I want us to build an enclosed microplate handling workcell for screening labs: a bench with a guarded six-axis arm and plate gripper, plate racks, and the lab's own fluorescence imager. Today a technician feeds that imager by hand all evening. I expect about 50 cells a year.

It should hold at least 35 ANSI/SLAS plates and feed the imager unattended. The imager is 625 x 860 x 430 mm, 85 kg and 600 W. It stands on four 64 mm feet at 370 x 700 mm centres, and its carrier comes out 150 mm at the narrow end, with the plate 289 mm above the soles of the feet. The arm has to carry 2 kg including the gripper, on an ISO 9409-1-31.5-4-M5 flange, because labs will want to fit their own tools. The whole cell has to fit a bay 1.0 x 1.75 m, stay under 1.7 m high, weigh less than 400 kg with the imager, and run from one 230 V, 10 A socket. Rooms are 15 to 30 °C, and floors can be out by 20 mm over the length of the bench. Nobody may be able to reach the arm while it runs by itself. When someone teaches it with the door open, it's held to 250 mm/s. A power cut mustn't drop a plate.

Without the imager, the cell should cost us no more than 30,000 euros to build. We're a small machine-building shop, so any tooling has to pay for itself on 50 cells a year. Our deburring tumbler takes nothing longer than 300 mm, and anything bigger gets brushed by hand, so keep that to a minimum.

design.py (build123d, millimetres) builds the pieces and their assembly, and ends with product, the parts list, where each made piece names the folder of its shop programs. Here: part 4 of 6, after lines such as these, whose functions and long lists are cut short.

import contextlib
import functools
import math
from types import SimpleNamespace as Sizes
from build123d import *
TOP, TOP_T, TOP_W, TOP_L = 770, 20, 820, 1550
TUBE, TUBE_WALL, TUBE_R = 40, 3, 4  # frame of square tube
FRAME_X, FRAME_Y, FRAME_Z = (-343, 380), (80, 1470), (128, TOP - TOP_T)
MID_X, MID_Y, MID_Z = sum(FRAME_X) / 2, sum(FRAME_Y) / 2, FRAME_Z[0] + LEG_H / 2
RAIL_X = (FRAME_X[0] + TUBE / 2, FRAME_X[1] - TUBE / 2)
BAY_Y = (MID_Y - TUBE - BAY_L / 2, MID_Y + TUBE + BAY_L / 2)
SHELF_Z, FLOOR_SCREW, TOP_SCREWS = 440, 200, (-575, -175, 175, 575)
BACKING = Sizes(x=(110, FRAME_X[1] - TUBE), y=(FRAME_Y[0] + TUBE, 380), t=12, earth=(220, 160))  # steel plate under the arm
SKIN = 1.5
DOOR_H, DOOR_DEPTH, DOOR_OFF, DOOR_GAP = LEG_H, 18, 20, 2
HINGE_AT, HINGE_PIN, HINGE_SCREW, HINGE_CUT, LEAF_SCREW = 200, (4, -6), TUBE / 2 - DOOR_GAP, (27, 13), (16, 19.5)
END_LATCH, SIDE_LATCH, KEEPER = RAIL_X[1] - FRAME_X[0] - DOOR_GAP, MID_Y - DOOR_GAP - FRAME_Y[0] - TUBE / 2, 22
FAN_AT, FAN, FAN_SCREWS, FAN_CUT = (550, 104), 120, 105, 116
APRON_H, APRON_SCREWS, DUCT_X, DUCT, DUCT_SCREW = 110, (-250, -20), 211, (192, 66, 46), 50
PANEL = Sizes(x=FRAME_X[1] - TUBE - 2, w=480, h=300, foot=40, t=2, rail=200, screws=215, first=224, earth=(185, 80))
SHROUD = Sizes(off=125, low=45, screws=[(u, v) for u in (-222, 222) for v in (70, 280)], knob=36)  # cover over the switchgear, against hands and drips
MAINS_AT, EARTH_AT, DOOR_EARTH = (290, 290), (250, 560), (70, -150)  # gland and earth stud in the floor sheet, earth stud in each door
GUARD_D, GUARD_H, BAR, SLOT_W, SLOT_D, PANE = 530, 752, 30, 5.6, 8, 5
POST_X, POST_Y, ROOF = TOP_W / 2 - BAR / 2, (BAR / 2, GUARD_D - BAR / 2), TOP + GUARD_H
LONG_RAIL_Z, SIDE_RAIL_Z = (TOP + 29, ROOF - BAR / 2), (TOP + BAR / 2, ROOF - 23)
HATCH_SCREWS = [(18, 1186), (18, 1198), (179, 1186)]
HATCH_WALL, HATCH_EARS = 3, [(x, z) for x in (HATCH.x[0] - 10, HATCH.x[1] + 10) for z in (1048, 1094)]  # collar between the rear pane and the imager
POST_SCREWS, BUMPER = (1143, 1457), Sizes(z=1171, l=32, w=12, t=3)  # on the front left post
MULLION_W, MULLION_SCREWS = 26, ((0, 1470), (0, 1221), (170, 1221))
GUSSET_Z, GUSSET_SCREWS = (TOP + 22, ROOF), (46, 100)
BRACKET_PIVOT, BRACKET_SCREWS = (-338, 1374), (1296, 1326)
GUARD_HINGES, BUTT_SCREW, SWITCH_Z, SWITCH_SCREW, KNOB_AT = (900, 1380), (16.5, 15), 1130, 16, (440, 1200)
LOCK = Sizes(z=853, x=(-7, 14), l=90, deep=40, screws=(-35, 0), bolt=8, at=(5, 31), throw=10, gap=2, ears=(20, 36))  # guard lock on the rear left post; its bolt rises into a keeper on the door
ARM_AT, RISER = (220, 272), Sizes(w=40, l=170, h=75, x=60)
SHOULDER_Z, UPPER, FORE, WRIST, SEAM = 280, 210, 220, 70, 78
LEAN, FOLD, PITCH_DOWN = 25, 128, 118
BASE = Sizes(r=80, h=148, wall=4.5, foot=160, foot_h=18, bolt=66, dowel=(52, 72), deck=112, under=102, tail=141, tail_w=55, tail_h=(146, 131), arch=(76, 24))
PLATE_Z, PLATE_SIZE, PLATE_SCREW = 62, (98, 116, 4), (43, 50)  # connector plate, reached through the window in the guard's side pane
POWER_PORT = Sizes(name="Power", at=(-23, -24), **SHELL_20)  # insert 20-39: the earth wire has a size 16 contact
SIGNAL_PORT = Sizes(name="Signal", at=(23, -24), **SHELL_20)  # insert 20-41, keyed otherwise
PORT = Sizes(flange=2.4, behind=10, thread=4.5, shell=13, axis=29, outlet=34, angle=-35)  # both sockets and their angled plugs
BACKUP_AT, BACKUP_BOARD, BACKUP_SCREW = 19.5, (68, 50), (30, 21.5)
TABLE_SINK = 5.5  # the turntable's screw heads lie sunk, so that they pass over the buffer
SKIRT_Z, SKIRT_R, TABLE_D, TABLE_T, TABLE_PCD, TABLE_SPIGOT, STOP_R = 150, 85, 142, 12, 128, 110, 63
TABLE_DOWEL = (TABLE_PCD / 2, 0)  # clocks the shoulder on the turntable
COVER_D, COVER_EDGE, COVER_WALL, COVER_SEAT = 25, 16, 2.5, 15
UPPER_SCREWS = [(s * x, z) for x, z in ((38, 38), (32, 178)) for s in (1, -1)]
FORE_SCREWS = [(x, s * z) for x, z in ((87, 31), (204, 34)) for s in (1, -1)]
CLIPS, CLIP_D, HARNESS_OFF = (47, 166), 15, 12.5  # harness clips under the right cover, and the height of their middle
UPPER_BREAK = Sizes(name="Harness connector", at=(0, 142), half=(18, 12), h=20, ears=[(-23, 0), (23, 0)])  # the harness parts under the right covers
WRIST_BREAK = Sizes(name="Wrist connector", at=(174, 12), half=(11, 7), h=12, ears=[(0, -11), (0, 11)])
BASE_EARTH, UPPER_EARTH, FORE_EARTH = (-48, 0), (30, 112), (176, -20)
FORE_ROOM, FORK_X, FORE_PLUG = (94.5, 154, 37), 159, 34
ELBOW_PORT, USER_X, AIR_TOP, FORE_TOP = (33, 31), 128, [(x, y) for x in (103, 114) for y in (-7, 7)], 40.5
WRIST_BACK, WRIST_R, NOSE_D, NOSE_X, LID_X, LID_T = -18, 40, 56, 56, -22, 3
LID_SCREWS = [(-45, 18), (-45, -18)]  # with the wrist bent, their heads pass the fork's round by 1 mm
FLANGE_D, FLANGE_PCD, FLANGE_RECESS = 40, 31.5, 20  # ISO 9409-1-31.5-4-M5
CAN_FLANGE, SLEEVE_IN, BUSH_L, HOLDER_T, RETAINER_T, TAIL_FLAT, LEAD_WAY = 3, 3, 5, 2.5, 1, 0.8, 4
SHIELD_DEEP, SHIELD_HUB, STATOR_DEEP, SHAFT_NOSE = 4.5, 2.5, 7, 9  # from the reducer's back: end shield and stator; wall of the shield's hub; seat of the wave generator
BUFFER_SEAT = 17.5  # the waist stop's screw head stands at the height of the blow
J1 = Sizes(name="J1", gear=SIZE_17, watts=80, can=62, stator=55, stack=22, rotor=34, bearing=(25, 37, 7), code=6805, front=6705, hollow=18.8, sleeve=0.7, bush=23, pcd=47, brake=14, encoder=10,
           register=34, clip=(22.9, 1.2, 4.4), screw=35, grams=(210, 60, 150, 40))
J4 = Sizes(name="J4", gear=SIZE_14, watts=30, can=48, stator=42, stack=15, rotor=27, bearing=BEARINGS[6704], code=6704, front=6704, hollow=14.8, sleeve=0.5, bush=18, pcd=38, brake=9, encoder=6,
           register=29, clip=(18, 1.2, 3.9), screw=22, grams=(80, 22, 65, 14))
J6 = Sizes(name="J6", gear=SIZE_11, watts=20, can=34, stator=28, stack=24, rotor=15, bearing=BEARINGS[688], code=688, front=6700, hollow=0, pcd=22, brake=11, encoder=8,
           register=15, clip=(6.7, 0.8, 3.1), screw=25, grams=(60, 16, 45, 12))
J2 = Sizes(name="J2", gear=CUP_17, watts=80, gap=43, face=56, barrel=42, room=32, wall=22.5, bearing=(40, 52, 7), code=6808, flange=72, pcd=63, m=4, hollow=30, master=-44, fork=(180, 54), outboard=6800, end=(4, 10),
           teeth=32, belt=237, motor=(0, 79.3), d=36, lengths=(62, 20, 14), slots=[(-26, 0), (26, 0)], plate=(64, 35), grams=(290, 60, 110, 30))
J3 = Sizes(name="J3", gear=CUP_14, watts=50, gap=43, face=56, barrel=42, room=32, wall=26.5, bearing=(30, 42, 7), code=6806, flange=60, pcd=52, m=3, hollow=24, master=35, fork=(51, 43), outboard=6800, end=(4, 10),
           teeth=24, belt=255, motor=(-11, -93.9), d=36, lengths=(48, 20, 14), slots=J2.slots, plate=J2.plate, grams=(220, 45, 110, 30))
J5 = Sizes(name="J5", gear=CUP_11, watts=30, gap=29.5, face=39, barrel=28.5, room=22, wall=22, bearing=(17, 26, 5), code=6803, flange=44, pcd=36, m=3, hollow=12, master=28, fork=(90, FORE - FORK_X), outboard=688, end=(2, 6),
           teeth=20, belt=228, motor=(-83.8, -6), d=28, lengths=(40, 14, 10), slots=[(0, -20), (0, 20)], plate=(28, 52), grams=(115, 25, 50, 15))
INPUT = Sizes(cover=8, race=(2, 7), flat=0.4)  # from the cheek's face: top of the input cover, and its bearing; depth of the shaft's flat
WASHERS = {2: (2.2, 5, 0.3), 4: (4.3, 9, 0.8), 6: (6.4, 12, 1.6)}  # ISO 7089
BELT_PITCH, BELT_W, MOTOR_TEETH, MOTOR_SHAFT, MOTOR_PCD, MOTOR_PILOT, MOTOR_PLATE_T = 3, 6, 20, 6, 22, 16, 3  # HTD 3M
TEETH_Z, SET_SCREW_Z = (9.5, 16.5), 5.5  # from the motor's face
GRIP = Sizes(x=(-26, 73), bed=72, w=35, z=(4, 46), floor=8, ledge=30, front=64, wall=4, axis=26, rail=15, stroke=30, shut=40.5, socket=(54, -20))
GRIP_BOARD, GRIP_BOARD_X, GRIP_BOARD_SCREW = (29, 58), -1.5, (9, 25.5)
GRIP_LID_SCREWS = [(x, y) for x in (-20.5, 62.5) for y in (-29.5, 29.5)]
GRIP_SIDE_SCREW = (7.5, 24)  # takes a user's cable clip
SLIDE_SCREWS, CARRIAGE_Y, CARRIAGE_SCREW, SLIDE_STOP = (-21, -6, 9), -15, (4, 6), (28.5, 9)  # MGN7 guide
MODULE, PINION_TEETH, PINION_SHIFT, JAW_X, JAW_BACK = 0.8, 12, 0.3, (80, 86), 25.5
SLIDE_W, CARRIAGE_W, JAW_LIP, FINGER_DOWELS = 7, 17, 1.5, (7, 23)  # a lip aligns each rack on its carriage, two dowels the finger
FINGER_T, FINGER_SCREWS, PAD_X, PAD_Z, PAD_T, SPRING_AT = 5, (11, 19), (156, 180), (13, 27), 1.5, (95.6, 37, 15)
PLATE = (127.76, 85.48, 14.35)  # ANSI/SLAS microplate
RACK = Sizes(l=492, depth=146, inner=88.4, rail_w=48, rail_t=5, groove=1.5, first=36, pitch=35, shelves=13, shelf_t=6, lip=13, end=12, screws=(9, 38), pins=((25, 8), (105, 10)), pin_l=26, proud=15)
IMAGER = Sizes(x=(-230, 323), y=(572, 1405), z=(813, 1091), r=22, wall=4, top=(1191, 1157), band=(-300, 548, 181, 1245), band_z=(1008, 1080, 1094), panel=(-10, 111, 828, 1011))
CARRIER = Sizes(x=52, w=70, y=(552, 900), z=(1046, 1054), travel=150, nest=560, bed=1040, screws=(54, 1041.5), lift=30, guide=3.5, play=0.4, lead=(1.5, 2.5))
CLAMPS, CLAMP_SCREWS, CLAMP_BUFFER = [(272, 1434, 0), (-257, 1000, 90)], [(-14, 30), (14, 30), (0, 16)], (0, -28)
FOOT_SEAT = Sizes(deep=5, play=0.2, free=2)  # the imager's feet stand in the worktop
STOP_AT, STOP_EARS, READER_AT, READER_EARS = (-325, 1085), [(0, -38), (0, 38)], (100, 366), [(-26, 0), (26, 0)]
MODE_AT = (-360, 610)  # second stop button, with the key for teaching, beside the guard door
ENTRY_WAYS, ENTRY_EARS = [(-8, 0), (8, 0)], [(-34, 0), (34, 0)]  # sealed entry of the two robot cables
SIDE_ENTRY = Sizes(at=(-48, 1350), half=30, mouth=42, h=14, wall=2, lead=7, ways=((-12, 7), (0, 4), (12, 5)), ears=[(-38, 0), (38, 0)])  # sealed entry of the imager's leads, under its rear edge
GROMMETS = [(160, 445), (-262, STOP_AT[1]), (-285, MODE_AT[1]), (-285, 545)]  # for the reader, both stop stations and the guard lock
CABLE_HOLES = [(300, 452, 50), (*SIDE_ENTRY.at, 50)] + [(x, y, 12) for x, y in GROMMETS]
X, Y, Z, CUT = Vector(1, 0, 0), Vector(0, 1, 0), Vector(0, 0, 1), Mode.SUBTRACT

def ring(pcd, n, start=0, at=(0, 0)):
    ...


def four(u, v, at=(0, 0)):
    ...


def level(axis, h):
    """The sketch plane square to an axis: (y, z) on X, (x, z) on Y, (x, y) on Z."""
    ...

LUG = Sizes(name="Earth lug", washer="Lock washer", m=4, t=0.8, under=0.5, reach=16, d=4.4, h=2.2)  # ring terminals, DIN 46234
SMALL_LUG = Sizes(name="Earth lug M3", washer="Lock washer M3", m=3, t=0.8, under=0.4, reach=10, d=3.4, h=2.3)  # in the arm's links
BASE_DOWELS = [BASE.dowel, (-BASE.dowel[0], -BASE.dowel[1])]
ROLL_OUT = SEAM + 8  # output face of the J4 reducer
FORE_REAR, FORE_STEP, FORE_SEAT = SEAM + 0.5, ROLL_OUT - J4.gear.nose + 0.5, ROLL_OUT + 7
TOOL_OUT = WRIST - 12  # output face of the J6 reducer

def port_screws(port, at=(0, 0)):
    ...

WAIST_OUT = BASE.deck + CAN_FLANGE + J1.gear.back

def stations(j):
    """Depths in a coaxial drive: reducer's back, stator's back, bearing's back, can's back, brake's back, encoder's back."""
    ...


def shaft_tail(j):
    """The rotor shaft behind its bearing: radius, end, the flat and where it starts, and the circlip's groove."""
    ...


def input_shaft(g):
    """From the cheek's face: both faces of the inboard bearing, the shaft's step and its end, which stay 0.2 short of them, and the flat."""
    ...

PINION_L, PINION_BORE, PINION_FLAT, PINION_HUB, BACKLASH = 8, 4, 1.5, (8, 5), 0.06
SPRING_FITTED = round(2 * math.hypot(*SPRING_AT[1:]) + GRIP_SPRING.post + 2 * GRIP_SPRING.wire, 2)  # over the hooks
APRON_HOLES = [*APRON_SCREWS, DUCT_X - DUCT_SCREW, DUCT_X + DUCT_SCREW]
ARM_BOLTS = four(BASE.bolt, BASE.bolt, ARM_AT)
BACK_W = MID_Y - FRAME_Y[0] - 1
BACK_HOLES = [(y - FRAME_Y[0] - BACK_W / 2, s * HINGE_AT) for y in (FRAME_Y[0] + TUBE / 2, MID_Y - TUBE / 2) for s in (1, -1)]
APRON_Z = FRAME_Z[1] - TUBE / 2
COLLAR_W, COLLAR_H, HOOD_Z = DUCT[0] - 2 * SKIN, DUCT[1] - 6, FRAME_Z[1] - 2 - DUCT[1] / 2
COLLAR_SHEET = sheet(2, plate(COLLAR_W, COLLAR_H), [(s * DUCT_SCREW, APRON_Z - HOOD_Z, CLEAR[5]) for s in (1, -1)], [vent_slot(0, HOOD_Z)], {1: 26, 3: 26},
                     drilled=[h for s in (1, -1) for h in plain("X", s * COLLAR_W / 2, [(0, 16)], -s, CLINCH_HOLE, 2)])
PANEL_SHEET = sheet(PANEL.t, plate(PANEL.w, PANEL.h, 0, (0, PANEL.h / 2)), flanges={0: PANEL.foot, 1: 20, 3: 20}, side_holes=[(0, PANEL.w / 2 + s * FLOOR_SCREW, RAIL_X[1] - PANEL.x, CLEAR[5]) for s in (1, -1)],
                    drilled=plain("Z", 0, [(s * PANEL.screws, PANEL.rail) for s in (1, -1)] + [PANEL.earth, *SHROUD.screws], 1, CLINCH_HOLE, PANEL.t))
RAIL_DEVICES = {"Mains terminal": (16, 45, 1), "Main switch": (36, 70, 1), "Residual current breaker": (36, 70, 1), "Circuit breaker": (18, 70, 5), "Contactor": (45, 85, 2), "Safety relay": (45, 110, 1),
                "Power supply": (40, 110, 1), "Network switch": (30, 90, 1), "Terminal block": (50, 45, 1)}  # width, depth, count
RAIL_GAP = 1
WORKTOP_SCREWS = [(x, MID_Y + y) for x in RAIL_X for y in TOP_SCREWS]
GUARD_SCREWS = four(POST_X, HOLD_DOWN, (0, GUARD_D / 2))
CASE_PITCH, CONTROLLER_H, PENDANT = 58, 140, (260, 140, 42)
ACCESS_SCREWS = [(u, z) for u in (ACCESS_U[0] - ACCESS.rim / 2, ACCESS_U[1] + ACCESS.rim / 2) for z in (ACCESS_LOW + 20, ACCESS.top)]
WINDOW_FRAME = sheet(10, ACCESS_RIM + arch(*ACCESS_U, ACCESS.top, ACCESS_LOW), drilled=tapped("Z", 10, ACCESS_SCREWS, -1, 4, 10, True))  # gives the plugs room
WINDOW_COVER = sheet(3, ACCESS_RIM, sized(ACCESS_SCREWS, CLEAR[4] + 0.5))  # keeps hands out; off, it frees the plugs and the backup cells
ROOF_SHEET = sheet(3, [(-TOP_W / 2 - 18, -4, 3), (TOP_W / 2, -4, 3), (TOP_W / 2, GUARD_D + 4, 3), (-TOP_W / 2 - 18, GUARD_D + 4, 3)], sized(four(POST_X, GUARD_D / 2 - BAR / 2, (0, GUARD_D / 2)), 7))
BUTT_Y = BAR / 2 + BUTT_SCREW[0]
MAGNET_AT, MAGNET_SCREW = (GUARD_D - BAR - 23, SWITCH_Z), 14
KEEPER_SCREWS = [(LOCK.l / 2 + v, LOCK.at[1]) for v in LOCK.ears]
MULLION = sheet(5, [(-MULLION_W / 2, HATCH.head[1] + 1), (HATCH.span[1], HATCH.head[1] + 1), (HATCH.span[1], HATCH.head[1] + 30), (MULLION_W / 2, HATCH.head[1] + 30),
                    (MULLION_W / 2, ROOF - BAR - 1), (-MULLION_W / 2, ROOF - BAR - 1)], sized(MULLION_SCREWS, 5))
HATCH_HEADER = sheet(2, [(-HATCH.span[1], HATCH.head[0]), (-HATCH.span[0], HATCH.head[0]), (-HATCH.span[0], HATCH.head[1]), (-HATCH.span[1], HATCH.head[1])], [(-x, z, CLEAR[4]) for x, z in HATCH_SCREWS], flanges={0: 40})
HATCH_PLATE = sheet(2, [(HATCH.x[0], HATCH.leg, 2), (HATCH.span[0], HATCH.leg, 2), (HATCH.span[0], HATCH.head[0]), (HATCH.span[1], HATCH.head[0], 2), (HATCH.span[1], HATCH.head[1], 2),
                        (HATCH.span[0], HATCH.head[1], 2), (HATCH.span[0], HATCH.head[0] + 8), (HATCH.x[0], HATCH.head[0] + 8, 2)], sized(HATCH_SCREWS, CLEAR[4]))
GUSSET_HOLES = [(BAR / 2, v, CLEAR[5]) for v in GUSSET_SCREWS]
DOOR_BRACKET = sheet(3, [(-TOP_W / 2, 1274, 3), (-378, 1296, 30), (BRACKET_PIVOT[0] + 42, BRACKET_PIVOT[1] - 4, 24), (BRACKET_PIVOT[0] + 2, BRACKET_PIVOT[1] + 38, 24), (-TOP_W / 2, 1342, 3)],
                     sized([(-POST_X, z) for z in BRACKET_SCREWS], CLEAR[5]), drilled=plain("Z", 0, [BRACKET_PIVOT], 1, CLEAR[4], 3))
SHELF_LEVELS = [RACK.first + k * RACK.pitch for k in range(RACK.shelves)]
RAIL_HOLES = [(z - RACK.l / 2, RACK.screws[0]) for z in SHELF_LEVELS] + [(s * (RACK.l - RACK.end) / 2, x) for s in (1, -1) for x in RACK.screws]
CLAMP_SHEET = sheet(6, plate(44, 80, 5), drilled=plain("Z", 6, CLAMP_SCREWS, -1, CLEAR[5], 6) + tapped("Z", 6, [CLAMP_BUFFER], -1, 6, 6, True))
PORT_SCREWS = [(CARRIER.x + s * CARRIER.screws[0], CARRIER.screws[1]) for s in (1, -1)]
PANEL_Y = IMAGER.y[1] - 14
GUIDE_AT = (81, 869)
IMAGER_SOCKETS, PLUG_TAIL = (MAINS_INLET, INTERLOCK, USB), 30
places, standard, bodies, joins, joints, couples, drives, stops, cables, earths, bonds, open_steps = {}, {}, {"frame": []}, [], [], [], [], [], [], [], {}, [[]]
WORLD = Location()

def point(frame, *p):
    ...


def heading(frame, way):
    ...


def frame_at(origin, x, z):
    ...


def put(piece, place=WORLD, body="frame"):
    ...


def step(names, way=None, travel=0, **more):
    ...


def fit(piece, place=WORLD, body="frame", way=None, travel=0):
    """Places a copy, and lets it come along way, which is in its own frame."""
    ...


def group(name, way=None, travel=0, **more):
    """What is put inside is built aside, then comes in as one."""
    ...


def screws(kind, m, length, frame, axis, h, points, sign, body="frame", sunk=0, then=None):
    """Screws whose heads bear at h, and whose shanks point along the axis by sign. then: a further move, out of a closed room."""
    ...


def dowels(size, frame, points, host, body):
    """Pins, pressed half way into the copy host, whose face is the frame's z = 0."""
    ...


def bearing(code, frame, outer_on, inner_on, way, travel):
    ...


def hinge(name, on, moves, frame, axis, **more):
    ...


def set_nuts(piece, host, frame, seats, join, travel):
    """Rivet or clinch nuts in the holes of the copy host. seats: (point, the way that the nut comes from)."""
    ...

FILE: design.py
def earth_point(frame, length=0, body="frame", lug=LUG):
    """Serrated washer and ring terminal on a face that is masked from the coat, under a screw of that length or else under a nut."""
    place = frame * Pos(0, 0, lug.under)
    fit(lug.washer, frame, body, Z, 10)
    fit(lug.name, place, body, Z, 10)
    if length:
        screws("Cap", lug.m, length, place, "Z", lug.t, [(0, 0)], -1, body)
    else:
        fit("Nut M4", place * Pos(0, 0, lug.t), body, Z, 10)
    return body, place * Pos(lug.reach, 0, lug.h)


PENDANT_AT = Pos(-160, BAY_Y[0] - 2 * CASE_PITCH, FRAME_Z[0] + TUBE + SKIN + CONTROLLER_H)


def lay_cabinet():
    floor, bolts = FRAME_Z[0] + TUBE, four(RAIL_X[1] - MID_X, FLOOR_SCREW)
    earths.append(earth_point(Pos(*BACKING.earth, FRAME_Z[1] - BACKING.t) * Rot(180, 0, 0), 8))
    for k, (y, z) in enumerate(((BAY_Y[0], floor), (BAY_Y[1], floor), (BAY_Y[1], SHELF_Z))):
        place = Pos(MID_X, y, z)
        fit("Floor sheet", place, way=-X, travel=740)
        screws("Button", 5, 12, place, "Z", SKIN, [p for p in bolts if k or p[0] < 0], -1)
    gland = Pos(*MAINS_AT, floor + SKIN)
    fit("Cable gland", gland, way=Z, travel=10)
    fit("Gland nut", gland * Pos(0, 0, -SKIN - 8), way=-Z, travel=10)
    earths.append(earth_point(Pos(*EARTH_AT, floor + SKIN), 8))
    fit("Nut M4", Pos(*EARTH_AT, floor - 3.2), way=-Z, travel=7)
    panel = frame_at((PANEL.x, BAY_Y[0], floor + SKIN), Y, X)
    rail = panel * Pos(0, PANEL.rail, 0) * Rot(0, 180, 0)
    with group("power panel", X, 180):
        set_nuts("Clinch nut", fit("Power panel", panel), panel, [(h.at + h.way * h.depth, h.way) for h in PANEL_SHEET.drilled], "press", 3)
        din = fit("DIN rail", rail, way=Z, travel=5)
        screws("Button", 4, 6, rail, "Z", 1, [(s * PANEL.screws, 0) for s in (1, -1)], -1)
        earths.append(earth_point(panel * Pos(*PANEL.earth) * Rot(0, 180, 0) * Rot(0, 0, 90), 6))
        along, ports = PANEL.first, []
        for piece, width in ((piece, width) for piece, (width, _, count) in RAIL_DEVICES.items() for _ in range(count)):
            ports.append(rail * Pos(along - width / 2, 0, 0))
            joins.append([fit(piece, ports[-1], way=-X, travel=along + PANEL.screws + 15), din, "clamp"])
            along -= width + RAIL_GAP
    screws("Button", 5, 14, Pos(MID_X, BAY_Y[0], floor), "Z", SKIN + PANEL.t, [p for p in bolts if p[0] > 0], -1)
    step([put("Cover spacer", panel * Pos(*p) * Rot(0, 180, 0)) for p in SHROUD.screws], -X, 8)
    fit("Power cover", panel * Pos(0, 0, -SHROUD.off - SKIN), way=-Z, travel=SHROUD.off + 35)
    screws("Button", 4, 8, panel, "Z", -SHROUD.off - SKIN, SHROUD.screws, 1)
    for piece, y, z, shelf in (("Robot controller", BAY_Y[0], floor, "Floor sheet-1"), ("Scheduling PC", BAY_Y[1], SHELF_Z, "Floor sheet-3")):
        joins.append([step(put(piece, Pos(-120, y, z + SKIN)), path=[Z * 5, X * -460]), shelf, "rests"])
    joins.append([step(put("Teach pendant", PENDANT_AT), path=[Z * 5, X * -460]), "Robot controller-1", "rests"])
    for s in (-1, 1):
        place = frame_at((FRAME_X[1], MID_Y + s * (BACK_W / 2 + 1), MID_Z), Y * -s, X)
        fit("Back panel", place, way=Z, travel=10)
        screws("Button", 5, 12, place, "Z", SKIN, BACK_HOLES, -1)
        y = FRAME_Y[s > 0]
        step(put("Apron", frame_at((0, y + SKIN * (s > 0), APRON_Z), X, -Y)), Y * s, 10)
        screws("Button", 5, 12, WORLD, "Y", y + s * SKIN, [(x, APRON_Z) for x in APRON_SCREWS], -s)
        collar = frame_at((DUCT_X, y + s * SKIN, HOOD_Z), X * -s, Y * s)
        with group(f"duct collar at {y}", Y * s, 10):
            set_nuts("Clinch nut", fit("Duct collar", collar), collar, [(h.at + h.way * h.depth, h.way) for h in COLLAR_SHEET.drilled], "press", 3)
        screws("Button", 5, 14, WORLD, "Y", y + s * (SKIN + 2), [(x, APRON_Z) for x in APRON_HOLES[2:]], -s)
        hood = frame_at((DUCT_X, y + s * (SKIN + 2 + DUCT[2]), HOOD_Z), X * -s, Y * -s)
        fit("Duct hood", hood, way=-Z, travel=40)
        for side in (1, -1):
            screws("Cap", 4, 6, hood, "X", side * DUCT[0] / 2, [(0, DUCT[2] - 14)], -side)
    fit("Worktop", Pos(0, 0, TOP - TOP_T), way=Z, travel=10)
    screws("Countersunk", 5, 30, WORLD, "Z", TOP - 0.1, WORKTOP_SCREWS, -1)
    entry = Pos(*CABLE_HOLES[0][:2], TOP)
    fit("Cable entry", entry, way=Z, travel=5)
    screws("Button", 5, 16, entry, "Z", 5, ENTRY_EARS, -1)
    fit("Side entry", Pos(*SIDE_ENTRY.at, TOP), way=Z, travel=5)
    screws("Button", 5, 16, Pos(*SIDE_ENTRY.at, TOP), "Z", 4, SIDE_ENTRY.ears, -1)
    joins.extend([name, "Worktop-1", "press"] for name in step([put("Deck grommet", Pos(*at, TOP)) for at in GROMMETS], Z, 10))
    return ports


def lay_door(name, piece, frame, latch, hand=0):
    """frame: at the middle of the hinge edge, x along the door, z into the cabinet."""
    knob, lock = name + " latch", frame * Pos(latch, 0, 0)
    keeper = fit("Latch keeper", lock * Pos(0, -KEEPER, 0), way=-Z, travel=12)
    with group(name, path=[heading(frame, Y * 14.5), heading(frame, -Z * 40)]):
        door_sheet, earth = fit(piece, frame, name), frame * Pos(DOOR_EARTH[0], (hand or 1) * DOOR_EARTH[1], 0)
        joins.append([fit("Earth stud", earth, name, -Z, 12), door_sheet, "press"])
        earths.append(earth_point(earth * Pos(0, 0, SKIN), body=name))
        for y in (HINGE_AT, -HINGE_AT):
            step([put("Hinge block", frame * Pos(0, y, 0)), put("Hinge leaf", frame * Pos(0, y, 0), name)], heading(frame, -Z), 22)
            screws("Button", 4, 6, frame, "Z", SKIN, [(LEAF_SCREW[0], y + s * LEAF_SCREW[1]) for s in (1, -1)], -1, name)
        housing, cam = step([put("Latch housing", lock, name), put("Latch knob", lock, knob)], heading(frame, Z), 24)
        fit("Latch ring", lock, name, -Z, 22)
        if hand:
            fan, corners = frame * Pos(FAN_AT[0], hand * FAN_AT[1], 0), four(FAN_SCREWS / 2, FAN_SCREWS / 2)
            joins.extend([stud, door_sheet, "press"] for stud in step([put("Clinch stud", fan * Pos(*p), name) for p in corners], heading(frame, -Z), 37))
            fit("Fan guard", fan * Pos(0, 0, SKIN), name, Z, 36)
            fit("Fan", fan * Pos(0, 0, SKIN + 2.5), name, Z, 34)
            step([put("Nut M4", fan * Pos(*p, SKIN + 27.5), name) for p in corners], heading(frame, Z), 8)
    screws("Cap", 5, 30, frame, "Z", 1, [(HINGE_SCREW, y) for y in (HINGE_AT, -HINGE_AT)], 1)
    hinge(knob, name, knob, lock, -Z, range=[0, 90], holds_by=[housing, cam])
    hinge(name, "frame", name, frame * Pos(HINGE_PIN[0], 0, HINGE_PIN[1]), Y, range=[0, 90], after={knob: 90}, holds_by="hand")
    stops.append({"joint": knob, "at": 0, "between": [cam, keeper]})


def lay_doors():
    x, (y0, y1) = FRAME_X[0], FRAME_Y
    lay_door("front door", "Front door", frame_at((x + DOOR_GAP, y0 - DOOR_OFF, MID_Z), X, Y), END_LATCH, -1)
    lay_door("rear door", "Rear door", frame_at((x + DOOR_GAP, y1 + DOOR_OFF, MID_Z), X, -Y), END_LATCH, 1)
    for name, s in (("near side door", -1), ("far side door", 1)):
        lay_door(name, "Side door", frame_at((x - DOOR_OFF, MID_Y + s * DOOR_GAP, MID_Z), Y * s, X), SIDE_LATCH)


BASE_AT = Pos(*ARM_AT, TOP + RISER.h) * Rot(0, 0, 180)
UPPER_AT = BASE_AT * Pos(0, 0, SHOULDER_Z) * Rot(0, -LEAN, 0)
ELBOW_AT = UPPER_AT * Pos(0, 0, UPPER) * Rot(0, FOLD - 90, 0)
WRIST_AT = ELBOW_AT * Pos(FORE, 0, 0) * Rot(0, PITCH_DOWN, 0)
TOOL_AT = WRIST_AT * frame_at((WRIST, 0, 0), Z, X)
JAWS_AT = TOOL_AT * Pos(0, 0, GRIP.axis)
REAR_AT = BASE_AT * frame_at((-BASE.tail, 0, PLATE_Z), -Y, -X)
WAIST_DRIVE, ROLL_DRIVE, TOOL_DRIVE = BASE_AT * Pos(0, 0, WAIST_OUT), ELBOW_AT * frame_at((ROLL_OUT, 0, 0), Y, X), WRIST_AT * frame_at((TOOL_OUT, 0, 0), Y, X)


def coaxial_drive(j, frame, fixed, moving, length):
    g, n, spin, depth, back = j.gear, j.name + " ", j.name + " rotor", stations(j), heading(frame, -Z)
    with group(n + "drive", -back, -depth[-1] + 10):
        case, output = step([put(g.name + " reducer case", frame, fixed), put(g.name + " reducer output", frame, moving)])
        dowels(g.pin, frame, ring(g.out_pcd, 2), output, moving)
        with group(n + "motor", back, g.back):
            can = fit(n + "motor can", frame, fixed)
            _, rear = bearing(j.code, frame * Pos(0, 0, depth[2]), fixed, spin, -back, 40)
            fit(n + "bearing retainer", frame * Pos(0, 0, depth[1]), fixed, Z, 35)
            stator = fit(n + "stator", frame, fixed, Z, 35)
            with group(n + "rotor on its shaft", -back, -depth[-1]):  # pressed home with the rear inner ring backed up
                shaft = fit(n + "rotor shaft", frame, spin)
                rotor = fit(n + "rotor", frame, spin, -Z, -depth[-1])
                _, front = bearing(j.front, frame * Pos(0, 0, depth[0] - SHIELD_DEEP), fixed, spin, -back, 15)
            end_shield = fit(n + "end shield", frame, fixed, Z, 15)
            # pressed by its hub with the shaft's tail backed up, so that no force goes through a bearing
            generator, shield = step([put(g.name + " wave generator", frame, spin), put(g.name + " reducer shield", frame, fixed)], -back, 12)
        step([put(n + "brake", frame, fixed), put(n + "brake disc", frame, spin)], back, 28)
        _, scale = step([put(n + "encoder", frame, fixed), put(n + "encoder disc", frame, spin)], back, 12)
        clip = fit(f"Circlip {j.bearing[0] - 1}", frame * Pos(0, 0, shaft_tail(j).groove[1]), spin, -Z, 5)
        if j.hollow:
            with group(n + "sleeve in its holder", back, 10 - depth[-1]):
                holder = fit(n + "sleeve holder", frame, fixed)
                joins.append([fit(n + "cable sleeve", frame, fixed, Z, 6), holder, "glue"])
        screws("Cap", 3, j.screw, frame, "Z", depth[-1] - HOLDER_T * bool(j.hollow), ring(j.pcd, 2), 1, fixed)
    screws("Cap", g.m, length, frame, "Z", -g.seat, ring(g.pcd, g.n, g.start), -1, fixed)
    joins.extend([[shaft, generator, "press"], [shield, case, "press"], [rotor, shaft, "glue"], [stator, can, "glue"], [end_shield, can, "press"], [rear, shaft, "press"], [front, shaft, "press"], [clip, shaft, "snap"]])
    joins.append([scale, shaft, "glue"])  # a drop of retainer takes the play out of the encoder's flat
    hinge(spin, fixed, spin, frame, Z)
    couples.append({"follows": spin, "drive": j.name, "ratio": -100, "between": [generator, output], "unit": True})
    return [stator, rotor]


def input_cartridge(j, cheek, fork, inside):
    """The input shaft with its cover, both bearings and the wave generator; it goes into the open reducer as one."""
    g, spin, s, down = j.gear, j.name + " input", input_shaft(j.gear), heading(cheek, -Z)
    under = s.race - WASHERS[j.end[0]][2]
    with group(spin, -down, 22):
        fit(spin + " cover", cheek, fork)
        _, outboard = bearing(j.outboard, cheek * Pos(0, 0, INPUT.race[0]), fork, spin, down, 8)
        pulley = fit(spin + " pulley", cheek, spin, Z, 22)
        generator = fit(g.name + " wave generator", cheek, spin, -Z, 16)
        _, inboard = bearing(g.inboard, cheek * Pos(0, 0, s.race), inside, spin, down, 6)
        fit(f"Washer M{j.end[0]}", cheek * Pos(0, 0, under), spin, -Z, 3)
        screws("Cap", *j.end, cheek, "Z", under, [(0, 0)], 1, spin)
    joins.extend([[outboard, pulley, "press"], [inboard, pulley, "press"]])  # the outer rings slide in, and lie between the cover's lip and the floor of the output's seat
    return pulley, generator


def fork_joint(j, frame, fork, inside, inside_piece, case_length, output_length):
    """frame: on the joint's axis, as the fork lies. inside_piece: the link between the cheeks, as (copy, frame)."""
    g, n, link = j.gear, j.name + " ", inside_piece[1]
    seated = lambda f: f * level("Y", j.face - g.seat).location
    cheek = frame * frame_at((0, j.face, 0), X, Y)
    with group(n + "reducer", heading(frame, Y), g.seat + g.pin[1]):
        _, output, _ = step([put(g.name + " reducer case", seated(frame), fork), put(g.name + " reducer output", seated(link), inside), put(g.name + " reducer seal", seated(frame), fork)])
        dowels(g.pin, seated(link), ring(g.out_pcd, 2), output, inside)
    pulley, generator = input_cartridge(j, cheek, fork, inside)
    screws("Cap", g.m, case_length, cheek, "Z", INPUT.cover, ring(g.pcd, g.n, g.start), -1, fork)
    screws("Cap", g.out_m, output_length, link, "Y", j.wall, ring(g.out_pcd, g.n, g.start), 1, inside)
    bonds[inside] = earth_point(link * frame_at((0, j.wall, 0), -Z if j is J5 else -X, -Y), 6, inside, SMALL_LUG)
    outer, _ = bearing(j.code, frame * level("Y", j.bearing[2] - j.barrel).location, inside, fork, heading(frame, -Y), 25)
    trunnion = fit(n + "trunnion", frame * level("Y", -j.face).location, fork, Z, 24)
    screws("Button", j.m, 10 if j is not J5 else 8, frame, "Y", -j.face - 3, ring(j.pcd, 4, 45), 1, fork)
    if j is J5:
        joins.append([fit("Cable grommet", frame * level("Y", -j.face - 3).location, fork, Z, 20), trunnion, "press"])
    motor = frame * frame_at((j.motor[0], j.face, j.motor[1]), X, Y)
    with group(n + "motor", heading(frame, Y), sum(j.lengths) + 6):
        servo = step([put(n + "motor", motor, fork), put(n + "motor rotor", motor, n + "rotor"), put(n + "brake", motor, fork), put(n + "encoder", motor, fork)])
        fit("Wrist motor plate" if j is J5 else "Motor plate", motor, fork, Z, 20)
        screws("Button", 3, 6, motor, "Z", MOTOR_PLATE_T, ring(MOTOR_PCD, 4, 45), -1, fork)
        pinion = fit("Motor pulley", motor, n + "rotor", Z, 17)
        fit("Set screw M3x4", motor * frame_at((MOTOR_SHAFT / 2 + 3.5, 0, SET_SCREW_Z), Y, X), n + "rotor", Z, 6)
        flange = fit("Pulley flange", motor * Pos(0, 0, TEETH_Z[1]), n + "rotor", Z, 3)
    screws("Cap", *((3, 8) if j is J5 else (4, 10)), motor, "Z", MOTOR_PLATE_T, j.slots, -1, fork)
    belt = step(put(n + "belt", cheek * Rot(0, 0, math.degrees(math.atan2(-j.motor[1], j.motor[0]))), fork), in_place="wound")  # slipped over the input pulley while the motor is slack
    joins.extend([[outer, inside_piece[0], "press"], [pulley, generator, "press"], [flange, pinion, "glue"]])  # the inner ring is a slip fit on the trunnion
    hinge(n + "input", fork, n + "input", cheek, Z)
    hinge(n + "rotor", fork, n + "rotor", motor, Z)
    couples.append({"follows": n + "input", "drive": j.name, "ratio": 100 if j is J2 else -100, "between": [generator, output], "unit": True})
    couples.append({"follows": n + "rotor", "drive": n + "input", "between": [pinion, pulley], "belt": belt})
    return servo[:2]


def lay_gripper():
    g, body = GRIP, "flange"
    fit("Tool flange", TOOL_AT, body, Z, 5)
    screws("Cap", 3, 10, TOOL_AT, "Z", -7, ring(J6.gear.out_pcd, J6.gear.n, J6.gear.start), -1, body)
    with group("adapter", heading(TOOL_AT, Z), 10):
        adapter = fit("Gripper adapter", TOOL_AT, body)
        joins.append([fit("Dowel 5x16", TOOL_AT * Pos(FLANGE_PCD / 2, 0, -8.5), body, -Z, 9), adapter, "press"])
    motor = JAWS_AT * frame_at((g.front, 0, 0), Y, X)
    with group("gripper", heading(TOOL_AT, Z), 6):
        fit("Gripper housing", TOOL_AT, body)
        screws("Button", 3, 6, TOOL_AT, "Y", -g.w, [GRIP_SIDE_SCREW], 1, body)
        fit("Gripper socket", TOOL_AT * Pos(*g.socket, g.z[0]) * Rot(0, 180, 0), body, Z, 8)
        drive = step([put("Gripper motor", motor, body), put("Gripper motor shaft", motor, "pinion")], path=[heading(TOOL_AT, X * -24), heading(TOOL_AT, Z * 40)])
        screws("Cap", 2.5, 12, motor, "Z", g.x[1] - g.front, ring(17, 2), -1, body)
        pinion = fit("Pinion", motor * Pos(0, 0, JAW_X[1] - g.front - PINION_L) * Rot(0, 0, 90), "pinion", Z, 15)
        fit("Set screw M2x3", motor * frame_at((0, PINION_FLAT + 3, JAW_X[1] - g.front - PINION_L - PINION_HUB[1] / 2), X, Y), "pinion", Z, 5)
        for s, jaw in ((1, "right jaw"), (-1, "left jaw")):
            side = JAWS_AT * Rot(90 - 90 * s, 0, 0)
            rail = side * Pos(0, 0, g.rail)
            fit("Slide rail", rail, body, X, 5)
            screws("Cap", 2, 6, rail, "X", g.bed + 2.5, [(y, 0) for y in SLIDE_SCREWS], -1, body)
            carriage = fit("Slide carriage", rail, jaw, -Y, 28)
            stop, = screws("Cap", 2.5, 4, side, "X", g.x[1], [SLIDE_STOP], -1, body)
            with group(jaw + " rack", heading(side, X), 10):
                rack = fit("Jaw rack", side, jaw)
                dowels((2, 8), side * frame_at((sum(JAW_X) / 2, g.shut, 0), Z, Y), [(z, 0) for z in FINGER_DOWELS], rack, jaw)
            screws("Cap", 2, 8, rail, "X", JAW_X[1], four(*CARRIAGE_SCREW, (CARRIAGE_Y, 0)), -1, jaw)
            fit("Spring post", side * frame_at((JAW_X[1], *SPRING_AT[1:]), Y, X), jaw, Z, 7)
            joints.append({"name": jaw, "type": "slide", "on": body, "moves": jaw, "at": point(rail, g.x[1], 0, 0), "axis": heading(side, Y), "range": [0, g.stroke]})
            stops.append({"joint": jaw, "at": g.stroke, "between": [carriage, stop]})
            couples.append({"follows": jaw, "drive": "gripper", "ratio": math.radians(MODULE * PINION_TEETH / 2), "between": [rack, pinion]})
        for s, jaw in ((1, "right jaw"), (-1, "left jaw")):
            with group(jaw + " finger", heading(JAWS_AT, Y * s), 5):
                blade = fit("Finger", JAWS_AT * level("Y", s * g.shut + FINGER_T * (s > 0)).location, jaw)
                pad = JAWS_AT * level("Y", s * g.shut + PAD_T * (s < 0)).location * Pos(sum(PAD_X) / 2, sum(PAD_Z) / 2)
                joins.append([fit("Finger pad", pad, jaw, Z * s, 5), blade, "glue"])
            screws("Button", 3, 10, JAWS_AT, "Y", s * (g.shut + FINGER_T), [(sum(JAW_X) / 2, s * z) for z in FINGER_SCREWS], -s, jaw)
        a, b = spring_ends()
        step(put("Grip spring", frame_at(a, (b - a).cross(heading(TOOL_AT, X)), b - a), body), heading(TOOL_AT, X), 10)
    screws("Cap", 5, 16, TOOL_AT, "Z", g.floor, ring(FLANGE_PCD, 4, 45), -1, body)
    board = TOOL_AT * Pos(GRIP_BOARD_X, 0, g.ledge)
    fit("Gripper board", board, body, Z, 18)
    screws("Cap", 2.5, 6, board, "Z", 1.6, four(*GRIP_BOARD_SCREW), -1, body)
    fit("Gripper lid", TOOL_AT * Pos(0, 0, g.z[1]), body, Z, 3)
    screws("Button", 3, 8, TOOL_AT, "Z", g.z[1] + 2, GRIP_LID_SCREWS, -1, body)
    hinge("gripper", body, "pinion", motor, -Z, range=[0, round(math.degrees(g.stroke / (MODULE * PINION_TEETH / 2)), 1)])
    stops.extend({"joint": jaw, "at": 0, "between": [f"Jaw rack-{k + 1}", f"Finger-{2 - k}"]} for k, jaw in enumerate(("right jaw", "left jaw")))
    drives.append({"joint": "gripper", "by": drive, "rated": 0.25, "peak": 0.25, "speed": 720, "brake": False})  # at the board's current limit; opening takes 0.2 N m


def spring_ends():
    x, y, z = SPRING_AT
    share = SPRING_FITTED / (2 * math.hypot(y, z))
    return [point(JAWS_AT, x, s * y * share, s * z * share) for s in (1, -1)]


def harness_break(j, frame, body, connector, earth, way):
    """A connector and an earth screw on a link's right cheek."""
    place = frame * level("Y", -j.face).location * Pos(*connector.at)
    fit(connector.name, place, body, Z, 5)
    screws("Button", 3, 8, place, "Z", 3, connector.ears, -1, body)
    bonds[body] = earth_point(frame * frame_at((earth[0], -j.face, earth[1]), way, -Y), 6, body, SMALL_LUG)


def lay_forearm(motors):
    elbow = fit("Elbow", ELBOW_AT, "elbow")
    motors["J4"] = coaxial_drive(J4, ROLL_DRIVE, "elbow", "forearm", 16)
    with group("forearm", heading(ELBOW_AT, X), 15):
        forearm = fit("Forearm", ELBOW_AT, "forearm")
        joins.append([fit("J4 sleeve bush", ROLL_DRIVE, "forearm", -Z, 15), forearm, "press"])
    screws("Cap", 3, 12, ELBOW_AT, "X", FORE_SEAT, ring(J4.gear.out_pcd, J4.gear.n, J4.gear.start), -1, "forearm")
    joins.append([fit("Blanking plug", ELBOW_AT * frame_at((FORK_X, 0, 0), Y, X), "forearm", Z, 110), forearm, "press"])
    wrist = step(put("Wrist", WRIST_AT, "wrist"), heading(ELBOW_AT, X), 110)
    motors["J5"] = fork_joint(J5, ELBOW_AT * Pos(FORE, 0, 0), "forearm", "wrist", (wrist, WRIST_AT), 16, 10)
    motors["J6"] = coaxial_drive(J6, TOOL_DRIVE, "wrist", "flange", 16)
    for s in (1, -1):  # J6's leads are laid through the windows; then the lids slide in under the cheeks
        lid = WRIST_AT * frame_at((0, s * (J5.barrel - LID_T), 0), X, Y * s)
        fit("Wrist lid", lid, "wrist", -X, WRIST_R)
        screws("Countersunk", 3, 8, lid, "Z", LID_T - 0.04, LID_SCREWS, -1, "wrist")
    harness_break(J5, ELBOW_AT, "forearm", WRIST_BREAK, FORE_EARTH, -X)
    step([put("Air port plug", ELBOW_AT * Pos(*p, FORE_TOP), "forearm") for p in AIR_TOP], heading(ELBOW_AT, Z), 6)
    user = ELBOW_AT * Pos(USER_X, 0, FORE_TOP)
    fit("User socket", user, "forearm", Z, 8)
    fit("User plug", user, "forearm", Z, 9)
    for s in (1, -1):
        cover = ELBOW_AT * frame_at((0, s * J5.face, 0), X, Y * s)
        fit("Forearm cover", cover, "forearm", Z, 22)
        screws("Countersunk", 3, 8, cover, "Z", J3.barrel - J5.face - 0.04, FORE_SCREWS[:2], -1, "forearm")
        screws("Cap", 3, 16, cover, "Z", 11, FORE_SCREWS[2:], -1, "forearm", 10)
    return elbow


def plug_at(port):
    return REAR_AT * Pos(*port.at, PLATE_SIZE[2]) * Rot(0, 0, PORT.angle)

def lay_arm():
    """Every screw in the arm and the gripper is set with medium thread locker."""
    for angle in (0, 180):
        riser = BASE_AT * Pos(0, 0, -RISER.h) * Rot(0, 0, angle)
        block_copy = fit("Riser block", riser, way=Z, travel=5)
        joins.append([fit("Dowel 6x16", riser * Pos(*BASE_DOWELS[0], RISER.h - 8), way=Z, travel=10), block_copy, "press"])
    screws("Cap", 8, 50, WORLD, "Z", TOP - TOP_T - BACKING.t, ARM_BOLTS, 1, sunk=TUBE, then=X * -700)
    motors = {}
    with group("robot", Z, 12):
        fit("Base", BASE_AT)
        bonds["frame"] = earth_point(BASE_AT * frame_at((*BASE_EARTH, BASE.under), -X, -Z), 8)
        motors["J1"] = coaxial_drive(J1, WAIST_DRIVE, "frame", "shoulder", 20)
        fit("Stop buffer", BASE_AT * Pos(0, -STOP_R, BASE.deck), way=Z, travel=40)
        screws("Cap", 6, 25, BASE_AT, "Z", BASE.deck + BUFFER_SEAT, [(0, -STOP_R)], -1, sunk=7)
        with group("turntable", Z, 20):
            table = fit("Turntable", BASE_AT, "shoulder")
            joins.append([fit("J1 sleeve bush", WAIST_DRIVE, "shoulder", -Z, 10), table, "press"])
            joins.append([fit("Dowel 5x16", BASE_AT * Pos(*TABLE_DOWEL, SKIRT_Z - 10), "shoulder", Z, 12), table, "press"])
            screws("Cap", 6, 10, BASE_AT, "Z", SKIRT_Z - TABLE_T, [(0, STOP_R)], 1, "shoulder")  # its head meets the buffer just past the waist's range
        screws("Cap", 4, 16, BASE_AT, "Z", SKIRT_Z - 1, ring(J1.gear.out_pcd, J1.gear.n, J1.gear.start), -1, "shoulder")
        shoulder = fit("Shoulder", BASE_AT, "shoulder", Z, 8)
        screws("Cap", 5, 14, BASE_AT, "Z", SKIRT_Z - TABLE_T + TABLE_SINK, ring(TABLE_PCD, 4, 45), 1, "shoulder", TABLE_SINK)
        with group("upper arm to gripper", heading(UPPER_AT, Z), 110):
            fit("Upper arm", UPPER_AT, "upper arm")
            with group("elbow to wrist", heading(UPPER_AT, Z), 110):
                elbow = lay_forearm(motors)
            motors["J3"] = fork_joint(J3, UPPER_AT * Pos(0, 0, UPPER), "upper arm", "elbow", (elbow, ELBOW_AT), 16, 12)
            lay_gripper()
        motors["J2"] = fork_joint(J2, UPPER_AT, "upper arm", "shoulder", (shoulder, BASE_AT * Pos(0, 0, SHOULDER_Z)), 16, 14)
        for z in CLIPS:
            fit("Harness clip", UPPER_AT * level("Y", -J2.face).location * Pos(16, z), "upper arm", Z, 5)
        screws("Button", 4, 6, UPPER_AT, "Y", -J2.face - 1, [(16, z) for z in CLIPS], 1, "upper arm")
        harness_break(J2, UPPER_AT, "upper arm", UPPER_BREAK, UPPER_EARTH, Z)
        for s in (1, -1):
            upper = UPPER_AT * frame_at((0, s * J2.face, 0), X * -s, Y * s)
            fit("Upper arm cover", upper, "upper arm", Z, 26)
            screws("Cap", 4, 20, upper, "Z", COVER_SEAT, UPPER_SCREWS, -1, "upper arm", 25)
        t = PLATE_SIZE[2]
        with group("connector plate", heading(REAR_AT, Z), 30):
            rear = fit("Connector plate", REAR_AT)
            posts = four(*BACKUP_SCREW, (0, BACKUP_AT))
            joins.extend([name, rear, "press"] for name in step([put("Standoff", REAR_AT * Pos(*p, t) * Rot(180, 0, 0)) for p in posts], heading(REAR_AT, Z), 10))
            board = REAR_AT * Pos(0, BACKUP_AT, t - 8) * Rot(0, 180, 0)
            fit("Backup board", board, way=Z, travel=4)
            screws("Button", 3, 6, board, "Z", 1.6, four(*BACKUP_SCREW), -1)
            for port in (POWER_PORT, SIGNAL_PORT):
                fit(port.name + " socket", REAR_AT * Pos(*port.at, t), way=Z, travel=PORT.behind + 2)
                screws("Button", 3, 8, REAR_AT, "Z", t + PORT.flange, port_screws(port, port.at), -1)
        screws("Button", 4, 8, REAR_AT, "Z", t, four(*PLATE_SCREW), -1)
    for s in (1, -1):
        screws("Cap", 8, 35, BASE_AT, "Z", BASE.foot_h, [(x, s * BASE.bolt) for x in (BASE.bolt, -BASE.bolt)], -1, sunk=3, then=Y * -s * 220)
    for port in (SIGNAL_PORT, POWER_PORT):
        fit(port.name + " plug", plug_at(port), way=Z, travel=PORT.shell)
    # The ranges are the arm's own; in the cell the controller's limits keep it off the guard and spare the coiled lead.
    # Torques: motor by ratio at 70% efficiency, capped by the reducer's rating.
    axes = [("J1", "frame", "shoulder", WAIST_DRIVE, Z, [-160, 160], *J1.gear.torque, 250), ("J2", "shoulder", "upper arm", UPPER_AT, Y, [LEAN - 120, LEAN + 120], 28, 55, 187),
            ("J3", "upper arm", "elbow", ELBOW_AT, Y, [-FOLD, 141 - FOLD], J3.gear.torque[0], 30, 250), ("J4", "elbow", "forearm", ROLL_DRIVE, Z, [-160, 160], J4.gear.torque[0], 9, 300),
            ("J5", "forearm", "wrist", WRIST_AT, Y, [-120 - PITCH_DOWN, 120 - PITCH_DOWN], 5, 9, 300), ("J6", "wrist", "flange", TOOL_DRIVE, Z, [-360, 360], 4, 5, 300)]
    others = joints[:]
    joints.clear()
    for name, on, moves, frame, axis, span, rated, peak, speed in axes:
        hinge(name, on, moves, frame, axis, range=span, **({"after": {"J2": 35, "J3": -40}} if name == "J4" else {}))  # the forearm rolls once the elbow has opened
        drives.append({"joint": name, "by": motors[name], "rated": rated, "peak": peak, "speed": speed, "brake": True})
    joints.extend(others)


def lay_racks():
    r = RACK
    lying = [frame_at((123, 185, TOP), Z, -X), *(frame_at((-372, y, TOP + r.depth), -Z, X) for y in (290, 441))]
    for k, frame in enumerate(lying):
        sides = [frame * frame_at((0, s * (r.inner / 2 + r.rail_t), r.l / 2), Z * -s, Y * -s) for s in (1, -1)]
        with group(f"rack {k + 1}", path=[Z * 5, X * -560]):
            rails = [fit("Rack rail", sides[0])]
            shelves = step([put("Rack shelf", frame * Pos(0, 0, z)) for z in SHELF_LEVELS], heading(frame, -Y), 5)
            base = fit("Rack base", frame, way=-Y, travel=5)
            fit("Rack tie", frame * Pos(0, 0, r.l - r.end), way=-Y, travel=5)
            screws("Button", 3, 10, sides[0], "Z", 0, RAIL_HOLES, 1)
            rails.append(fit("Rack rail", sides[1], way=-Z, travel=5))
            screws("Button", 3, 10, sides[1], "Z", 0, RAIL_HOLES, 1)
            joins.extend([pin, base, "press"] for pin in step([put(f"Dowel {d}x{r.pin_l}", frame * Pos(x, 0, -r.proud)) for x, d in r.pins], heading(frame, -Z), 13))
        joins.append([base, "Worktop-1", "rests"])
    reader = Pos(*READER_AT, TOP)
    fit("Barcode reader", reader, way=Z, travel=160)
    screws("Button", 5, 16, reader, "Z", 4, READER_EARS, -1)
    for at, operator in ((STOP_AT, "Reset button"), (MODE_AT, "Mode key")):
        stop = Pos(*at, TOP)
        step([put("Stop box", stop), put("Stop button", stop), put(operator, stop)], Z, 5)
        screws("Button", 5, 16, stop, "Z", 4, STOP_EARS, -1)


LOCK_AT = frame_at((-POST_X, GUARD_D - BAR, LOCK.z), X, -Y)


def lay_guard():
    upright = lambda y: level("Y", y).location
    for s in (-1, 1):
        step(put("Side rail", Pos(s * POST_X, GUARD_D / 2, SIDE_RAIL_Z[0]) * Rot(0, 0, 90 + 90 * s)), X * s, 40)
    step([put("Washer M6", Pos(*p, TOP - TOP_T - 1.6)) for p in GUARD_SCREWS], -Z, 3)
    screws("Cap", 6, 30, WORLD, "Z", TOP - TOP_T - 1.6, GUARD_SCREWS, 1)
    corners = [("Front left post", -1, -1), ("Front right post", 1, -1), ("Rear left post", -1, 1), ("Rear right post", 1, 1)]
    for name, sx, sy in corners:
        step(put(name, Pos(sx * POST_X, POST_Y[sy > 0], 0)), Y * sy, 5)

    def bolt(axis, z):
        for s in (-1, 1):
            if axis == "X":
                screws("Button", 6, 45, WORLD, "X", s * TOP_W / 2, [(y, z) for y in POST_Y], -s)
            else:
                screws("Button", 6, 45, WORLD, "Y", GUARD_D * (s > 0), [(x, z) for x in (-POST_X, POST_X)], -s)

    bolt("Y", SIDE_RAIL_Z[0])
    for k, y in enumerate(POST_Y):
        step(put("Long rail", Pos(0, y, LONG_RAIL_Z[0]) * Rot(0, 0, 180 * k)), Y * (2 * k - 1), 32)
    bolt("X", LONG_RAIL_Z[0])
    step(put("Front pane", upright(POST_Y[0] + PANE / 2)), Z, GUARD_H)
    side, rim = frame_at((POST_X - PANE / 2, GUARD_D / 2, 0), Y, X), PANE + WINDOW_FRAME.t
    with group("side pane", Z, GUARD_H):
        joins.append([fit("Side pane", side), fit("Window frame", side * Pos(0, 0, PANE), way=Z, travel=5), "glue"])  # solvent cement
    fit("Window cover", side * Pos(0, 0, rim), way=Z, travel=5)
    screws("Button", 4, 12, side, "Z", rim + WINDOW_COVER.t, ACCESS_SCREWS, -1)
    joins.extend([["Front pane-1", "Long rail-1", "rests"], ["Side pane-1", "Side rail-2", "rests"]])  # they stand in their slots, free to grow
    inner, outer = POST_Y[1] - PANE / 2, POST_Y[1] + PANE / 2
    with group("hatch", Z, GUARD_H):
        rear = fit("Rear pane", upright(outer))
        joins.append([fit("Hatch shutter", upright(inner), way=Z, travel=5), rear, "glue"])
        fit("Hatch plate", upright(inner), way=Z, travel=5)
        fit("Hatch header", frame_at((0, outer, 0), -X, Y), way=Z, travel=5)
        fit("Mullion", upright(outer + MULLION.t), way=-Z, travel=5)
        fit("Hatch collar", way=Y, travel=5)
        for points, head, nut in ((HATCH_SCREWS, outer + HATCH_HEADER.t, inner - HATCH_PLATE.t), (MULLION_SCREWS, outer + MULLION.t, inner), (HATCH_EARS, outer + HATCH_WALL, inner)):
            screws("Button", 4, 16, WORLD, "Y", head, points, -1)
            step([put("Nut M4", upright(nut) * Pos(*p)) for p in points], -Y, 9)
    for k, y in enumerate(POST_Y):
        step(put("Long rail", Pos(0, y, LONG_RAIL_Z[1]) * Rot(180 * k, 180 * (1 - k), 0)), Z, 32)
        step(put("Side rail", Pos((2 * k - 1) * POST_X, GUARD_D / 2, SIDE_RAIL_Z[1]) * Rot(180 * (1 - k), 180 * k, 0)), Z, 40)
    bolt("X", LONG_RAIL_Z[1])
    bolt("Y", SIDE_RAIL_Z[1])
    fit("Roof", Pos(0, 0, ROOF), way=Z, travel=5)
    step([put("Washer M6", Pos(*p[:2], ROOF + ROOF_SHEET.t)) for p in ROOF_SHEET.holes], Z, 3)
    screws("Button", 6, 12, WORLD, "Z", ROOF + ROOF_SHEET.t + 1.6, [p[:2] for p in ROOF_SHEET.holes], -1)
    for piece, place in (("Front gusset", frame_at((-TOP_W / 2, 0, GUSSET_Z[0]), X, -Y)), ("Rear gusset", frame_at((-TOP_W / 2, GUARD_D, GUSSET_Z[1]), X, Y))):
        fit(piece, place, way=Z, travel=6)
        screws("Button", 5, 10, place, "Z", 2, [p[:2] for p in GUSSET_HOLES], -1)
    screws("Button", 5, 10, WORLD, "Y", 0, [(-POST_X, z) for z in POST_SCREWS], 1)
    joins.append([fit("Door bumper", frame_at((-TOP_W / 2, POST_Y[0], BUMPER.z), Y, -X), way=Z, travel=5), "Front left post-1", "glue"])
    with group("door bracket", Y, 10):
        fit("Door bracket", upright(GUARD_D + DOOR_BRACKET.t))
        screws("Button", 4, 8, WORLD, "Y", GUARD_D + DOOR_BRACKET.t, [BRACKET_PIVOT], -1)
        fit("Nut M4", upright(GUARD_D) * Pos(*BRACKET_PIVOT), way=Z, travel=6)
    screws("Button", 5, 10, WORLD, "Y", GUARD_D + DOOR_BRACKET.t, [(-POST_X, z) for z in BRACKET_SCREWS], -1)
    switch = frame_at((-POST_X, GUARD_D - BAR, SWITCH_Z), X, -Y)
    fit("Door switch", switch, way=Z, travel=5)
    screws("Cap", 4, 20, switch, "Z", 7, [(0, s * SWITCH_SCREW) for s in (1, -1)], -1, sunk=12, then=X * -40)
    lock = step([put("Guard lock", LOCK_AT), put("Lock bolt", LOCK_AT, "lock bolt")], -Y, 5)
    screws("Cap", 4, 20, LOCK_AT, "Z", 7, [(0, v) for v in LOCK.screws], -1, sunk=LOCK.deep - 7, then=X * -40)
    leaf, name = frame_at((-TOP_W / 2, 0, 0), Y, X), "guard door"
    butts = [frame_at((-TOP_W / 2, BUTT_Y, z), Y, -X) for z in GUARD_HINGES]
    with group(name, -X, 30, aside={lock[1]: Z * -LOCK.throw}):  # the bolt is drawn by its manual release
        pane_copy, stop_bar = fit("Guard door", leaf, name), fit("Door bar", WORLD, name, -X, 5)
        joins.append([stop_bar, pane_copy, "glue"])  # solvent cement
        for butt in butts:
            step([put("Butt hinge fixed leaf", butt), put("Butt hinge door leaf", butt, name)], -X, 5)
            screws("Button", 5, 10, butt, "Z", -PANE, [(BUTT_SCREW[0], s * BUTT_SCREW[1]) for s in (1, -1)], 1, name)
        fit("Door knob", leaf * Pos(*KNOB_AT) * Rot(180, 0, 0), name, Z, 5)
        screws("Button", 5, 12, leaf, "Z", PANE, [KNOB_AT], -1, name)
        fit("Lock keeper", LOCK_AT, name, X, 5)
        screws("Button", 4, 12, LOCK_AT, "X", -BAR / 2, KEEPER_SCREWS, 1, name)
        fit("Switch magnet", leaf * Pos(*MAGNET_AT, PANE), name, Z, 5)
        screws("Button", 4, 12, leaf * Pos(*MAGNET_AT), "Z", 0, [(0, s * MAGNET_SCREW) for s in (1, -1)], 1, name)
    for butt in butts:
        screws("Button", 5, 16, butt, "Z", 6, [(-BUTT_SCREW[0], s * BUTT_SCREW[1]) for s in (1, -1)], -1)
    joints.append({"name": "lock bolt", "type": "slide", "on": "frame", "moves": "lock bolt", "at": point(LOCK_AT, LOCK.at[0], LOCK.l / 2, LOCK.at[1]), "axis": -Z, "range": [0, LOCK.throw], "holds_by": lock})
    stops.extend({"joint": "lock bolt", "at": at, "between": lock} for at in (0, LOCK.throw))
    hinge(name, "frame", name, butts[0] * Pos(0, 0, 8), -Y, range=[0, 100], after={"lock bolt": LOCK.throw}, holds_by="hand")  # unlocked, the switch's magnet holds it shut
    stops.append({"joint": name, "at": 0, "between": [stop_bar, "Rear left post-1"]})


IMAGER_PARTS = ["plinth", "body", "optics", "port", "hood", "lid", "band", "band cap", "panel", "button"]
FERRULE_AT = Plane((9, 1436, 834), z_dir=(-10, -8, 55)).location


def lay_imager():
    c, wall = CARRIER, PANEL_Y + 1.5
    with group("imager", path=[Z * (FOOT_SEAT.deep + 2), Y * 1000]):
        step([*(put("Imager " + part) for part in IMAGER_PARTS), put("Imager power inlet", Pos(0, wall, 0)), put("Imager port cap", Pos(27, wall, 974)),
              put("Light guide port", Pos(GUIDE_AT[0], wall, GUIDE_AT[1]))])
        slide = step([put("Carrier slide"), put("Imager carrier", WORLD, "carrier")], -Y, 400)
        screws("Button", 3, 8, WORLD, "Y", IMAGER.band[1] - 2, PORT_SCREWS, 1)
        nest = Pos(c.x, c.nest + PLATE[0] / 2, c.z[1])
        step(put("Microplate", nest, "plate"), path=[Z * (c.guide + 0.5), Y * -150])
    joins.append(["Imager plinth-1", "Worktop-1", "rests"])
    for s, host in zip(IMAGER_SOCKETS, ("Imager power inlet-1", "Imager panel-1", "Imager panel-1")):
        joins.append([fit(s.name, Pos(0, wall, 0), way=Y, travel=15), host, "press"])
    step(put("Light guide ferrule", FERRULE_AT), Y, 20)
    for x, y, angle in CLAMPS:
        place = Pos(x, y, TOP) * Rot(0, 0, angle)
        with group(f"clamp at {x}", heading(place, Y), 40):
            fit("Imager clamp", place)
            fit("Clamp buffer", place * Pos(*CLAMP_BUFFER, CLAMP_SHEET.t), way=Z, travel=7)
        screws("Button", 5, 16, place, "Z", CLAMP_SHEET.t, CLAMP_SCREWS, -1)
    joints.append({"name": "carrier", "type": "slide", "on": "frame", "moves": "carrier", "at": [c.x, c.y[1], c.z[0]], "axis": -Y, "range": [0, c.travel]})
    # The plate only lies in its nest; the fingers lift it
    joints.append({"name": "plate", "type": "slide", "on": "carrier", "moves": "plate", "at": nest.position, "axis": Z, "range": [0, c.lift], "after": {"carrier": c.travel}, "lifts_off": True, "comes_out": True, "holds_by": "load"})
    stops.extend({"joint": "carrier", "at": at, "between": slide} for at in (0, c.travel))
    drives.append({"joint": "carrier", "by": slide, "rated": 20, "peak": 40, "speed": 100, "brake": False})
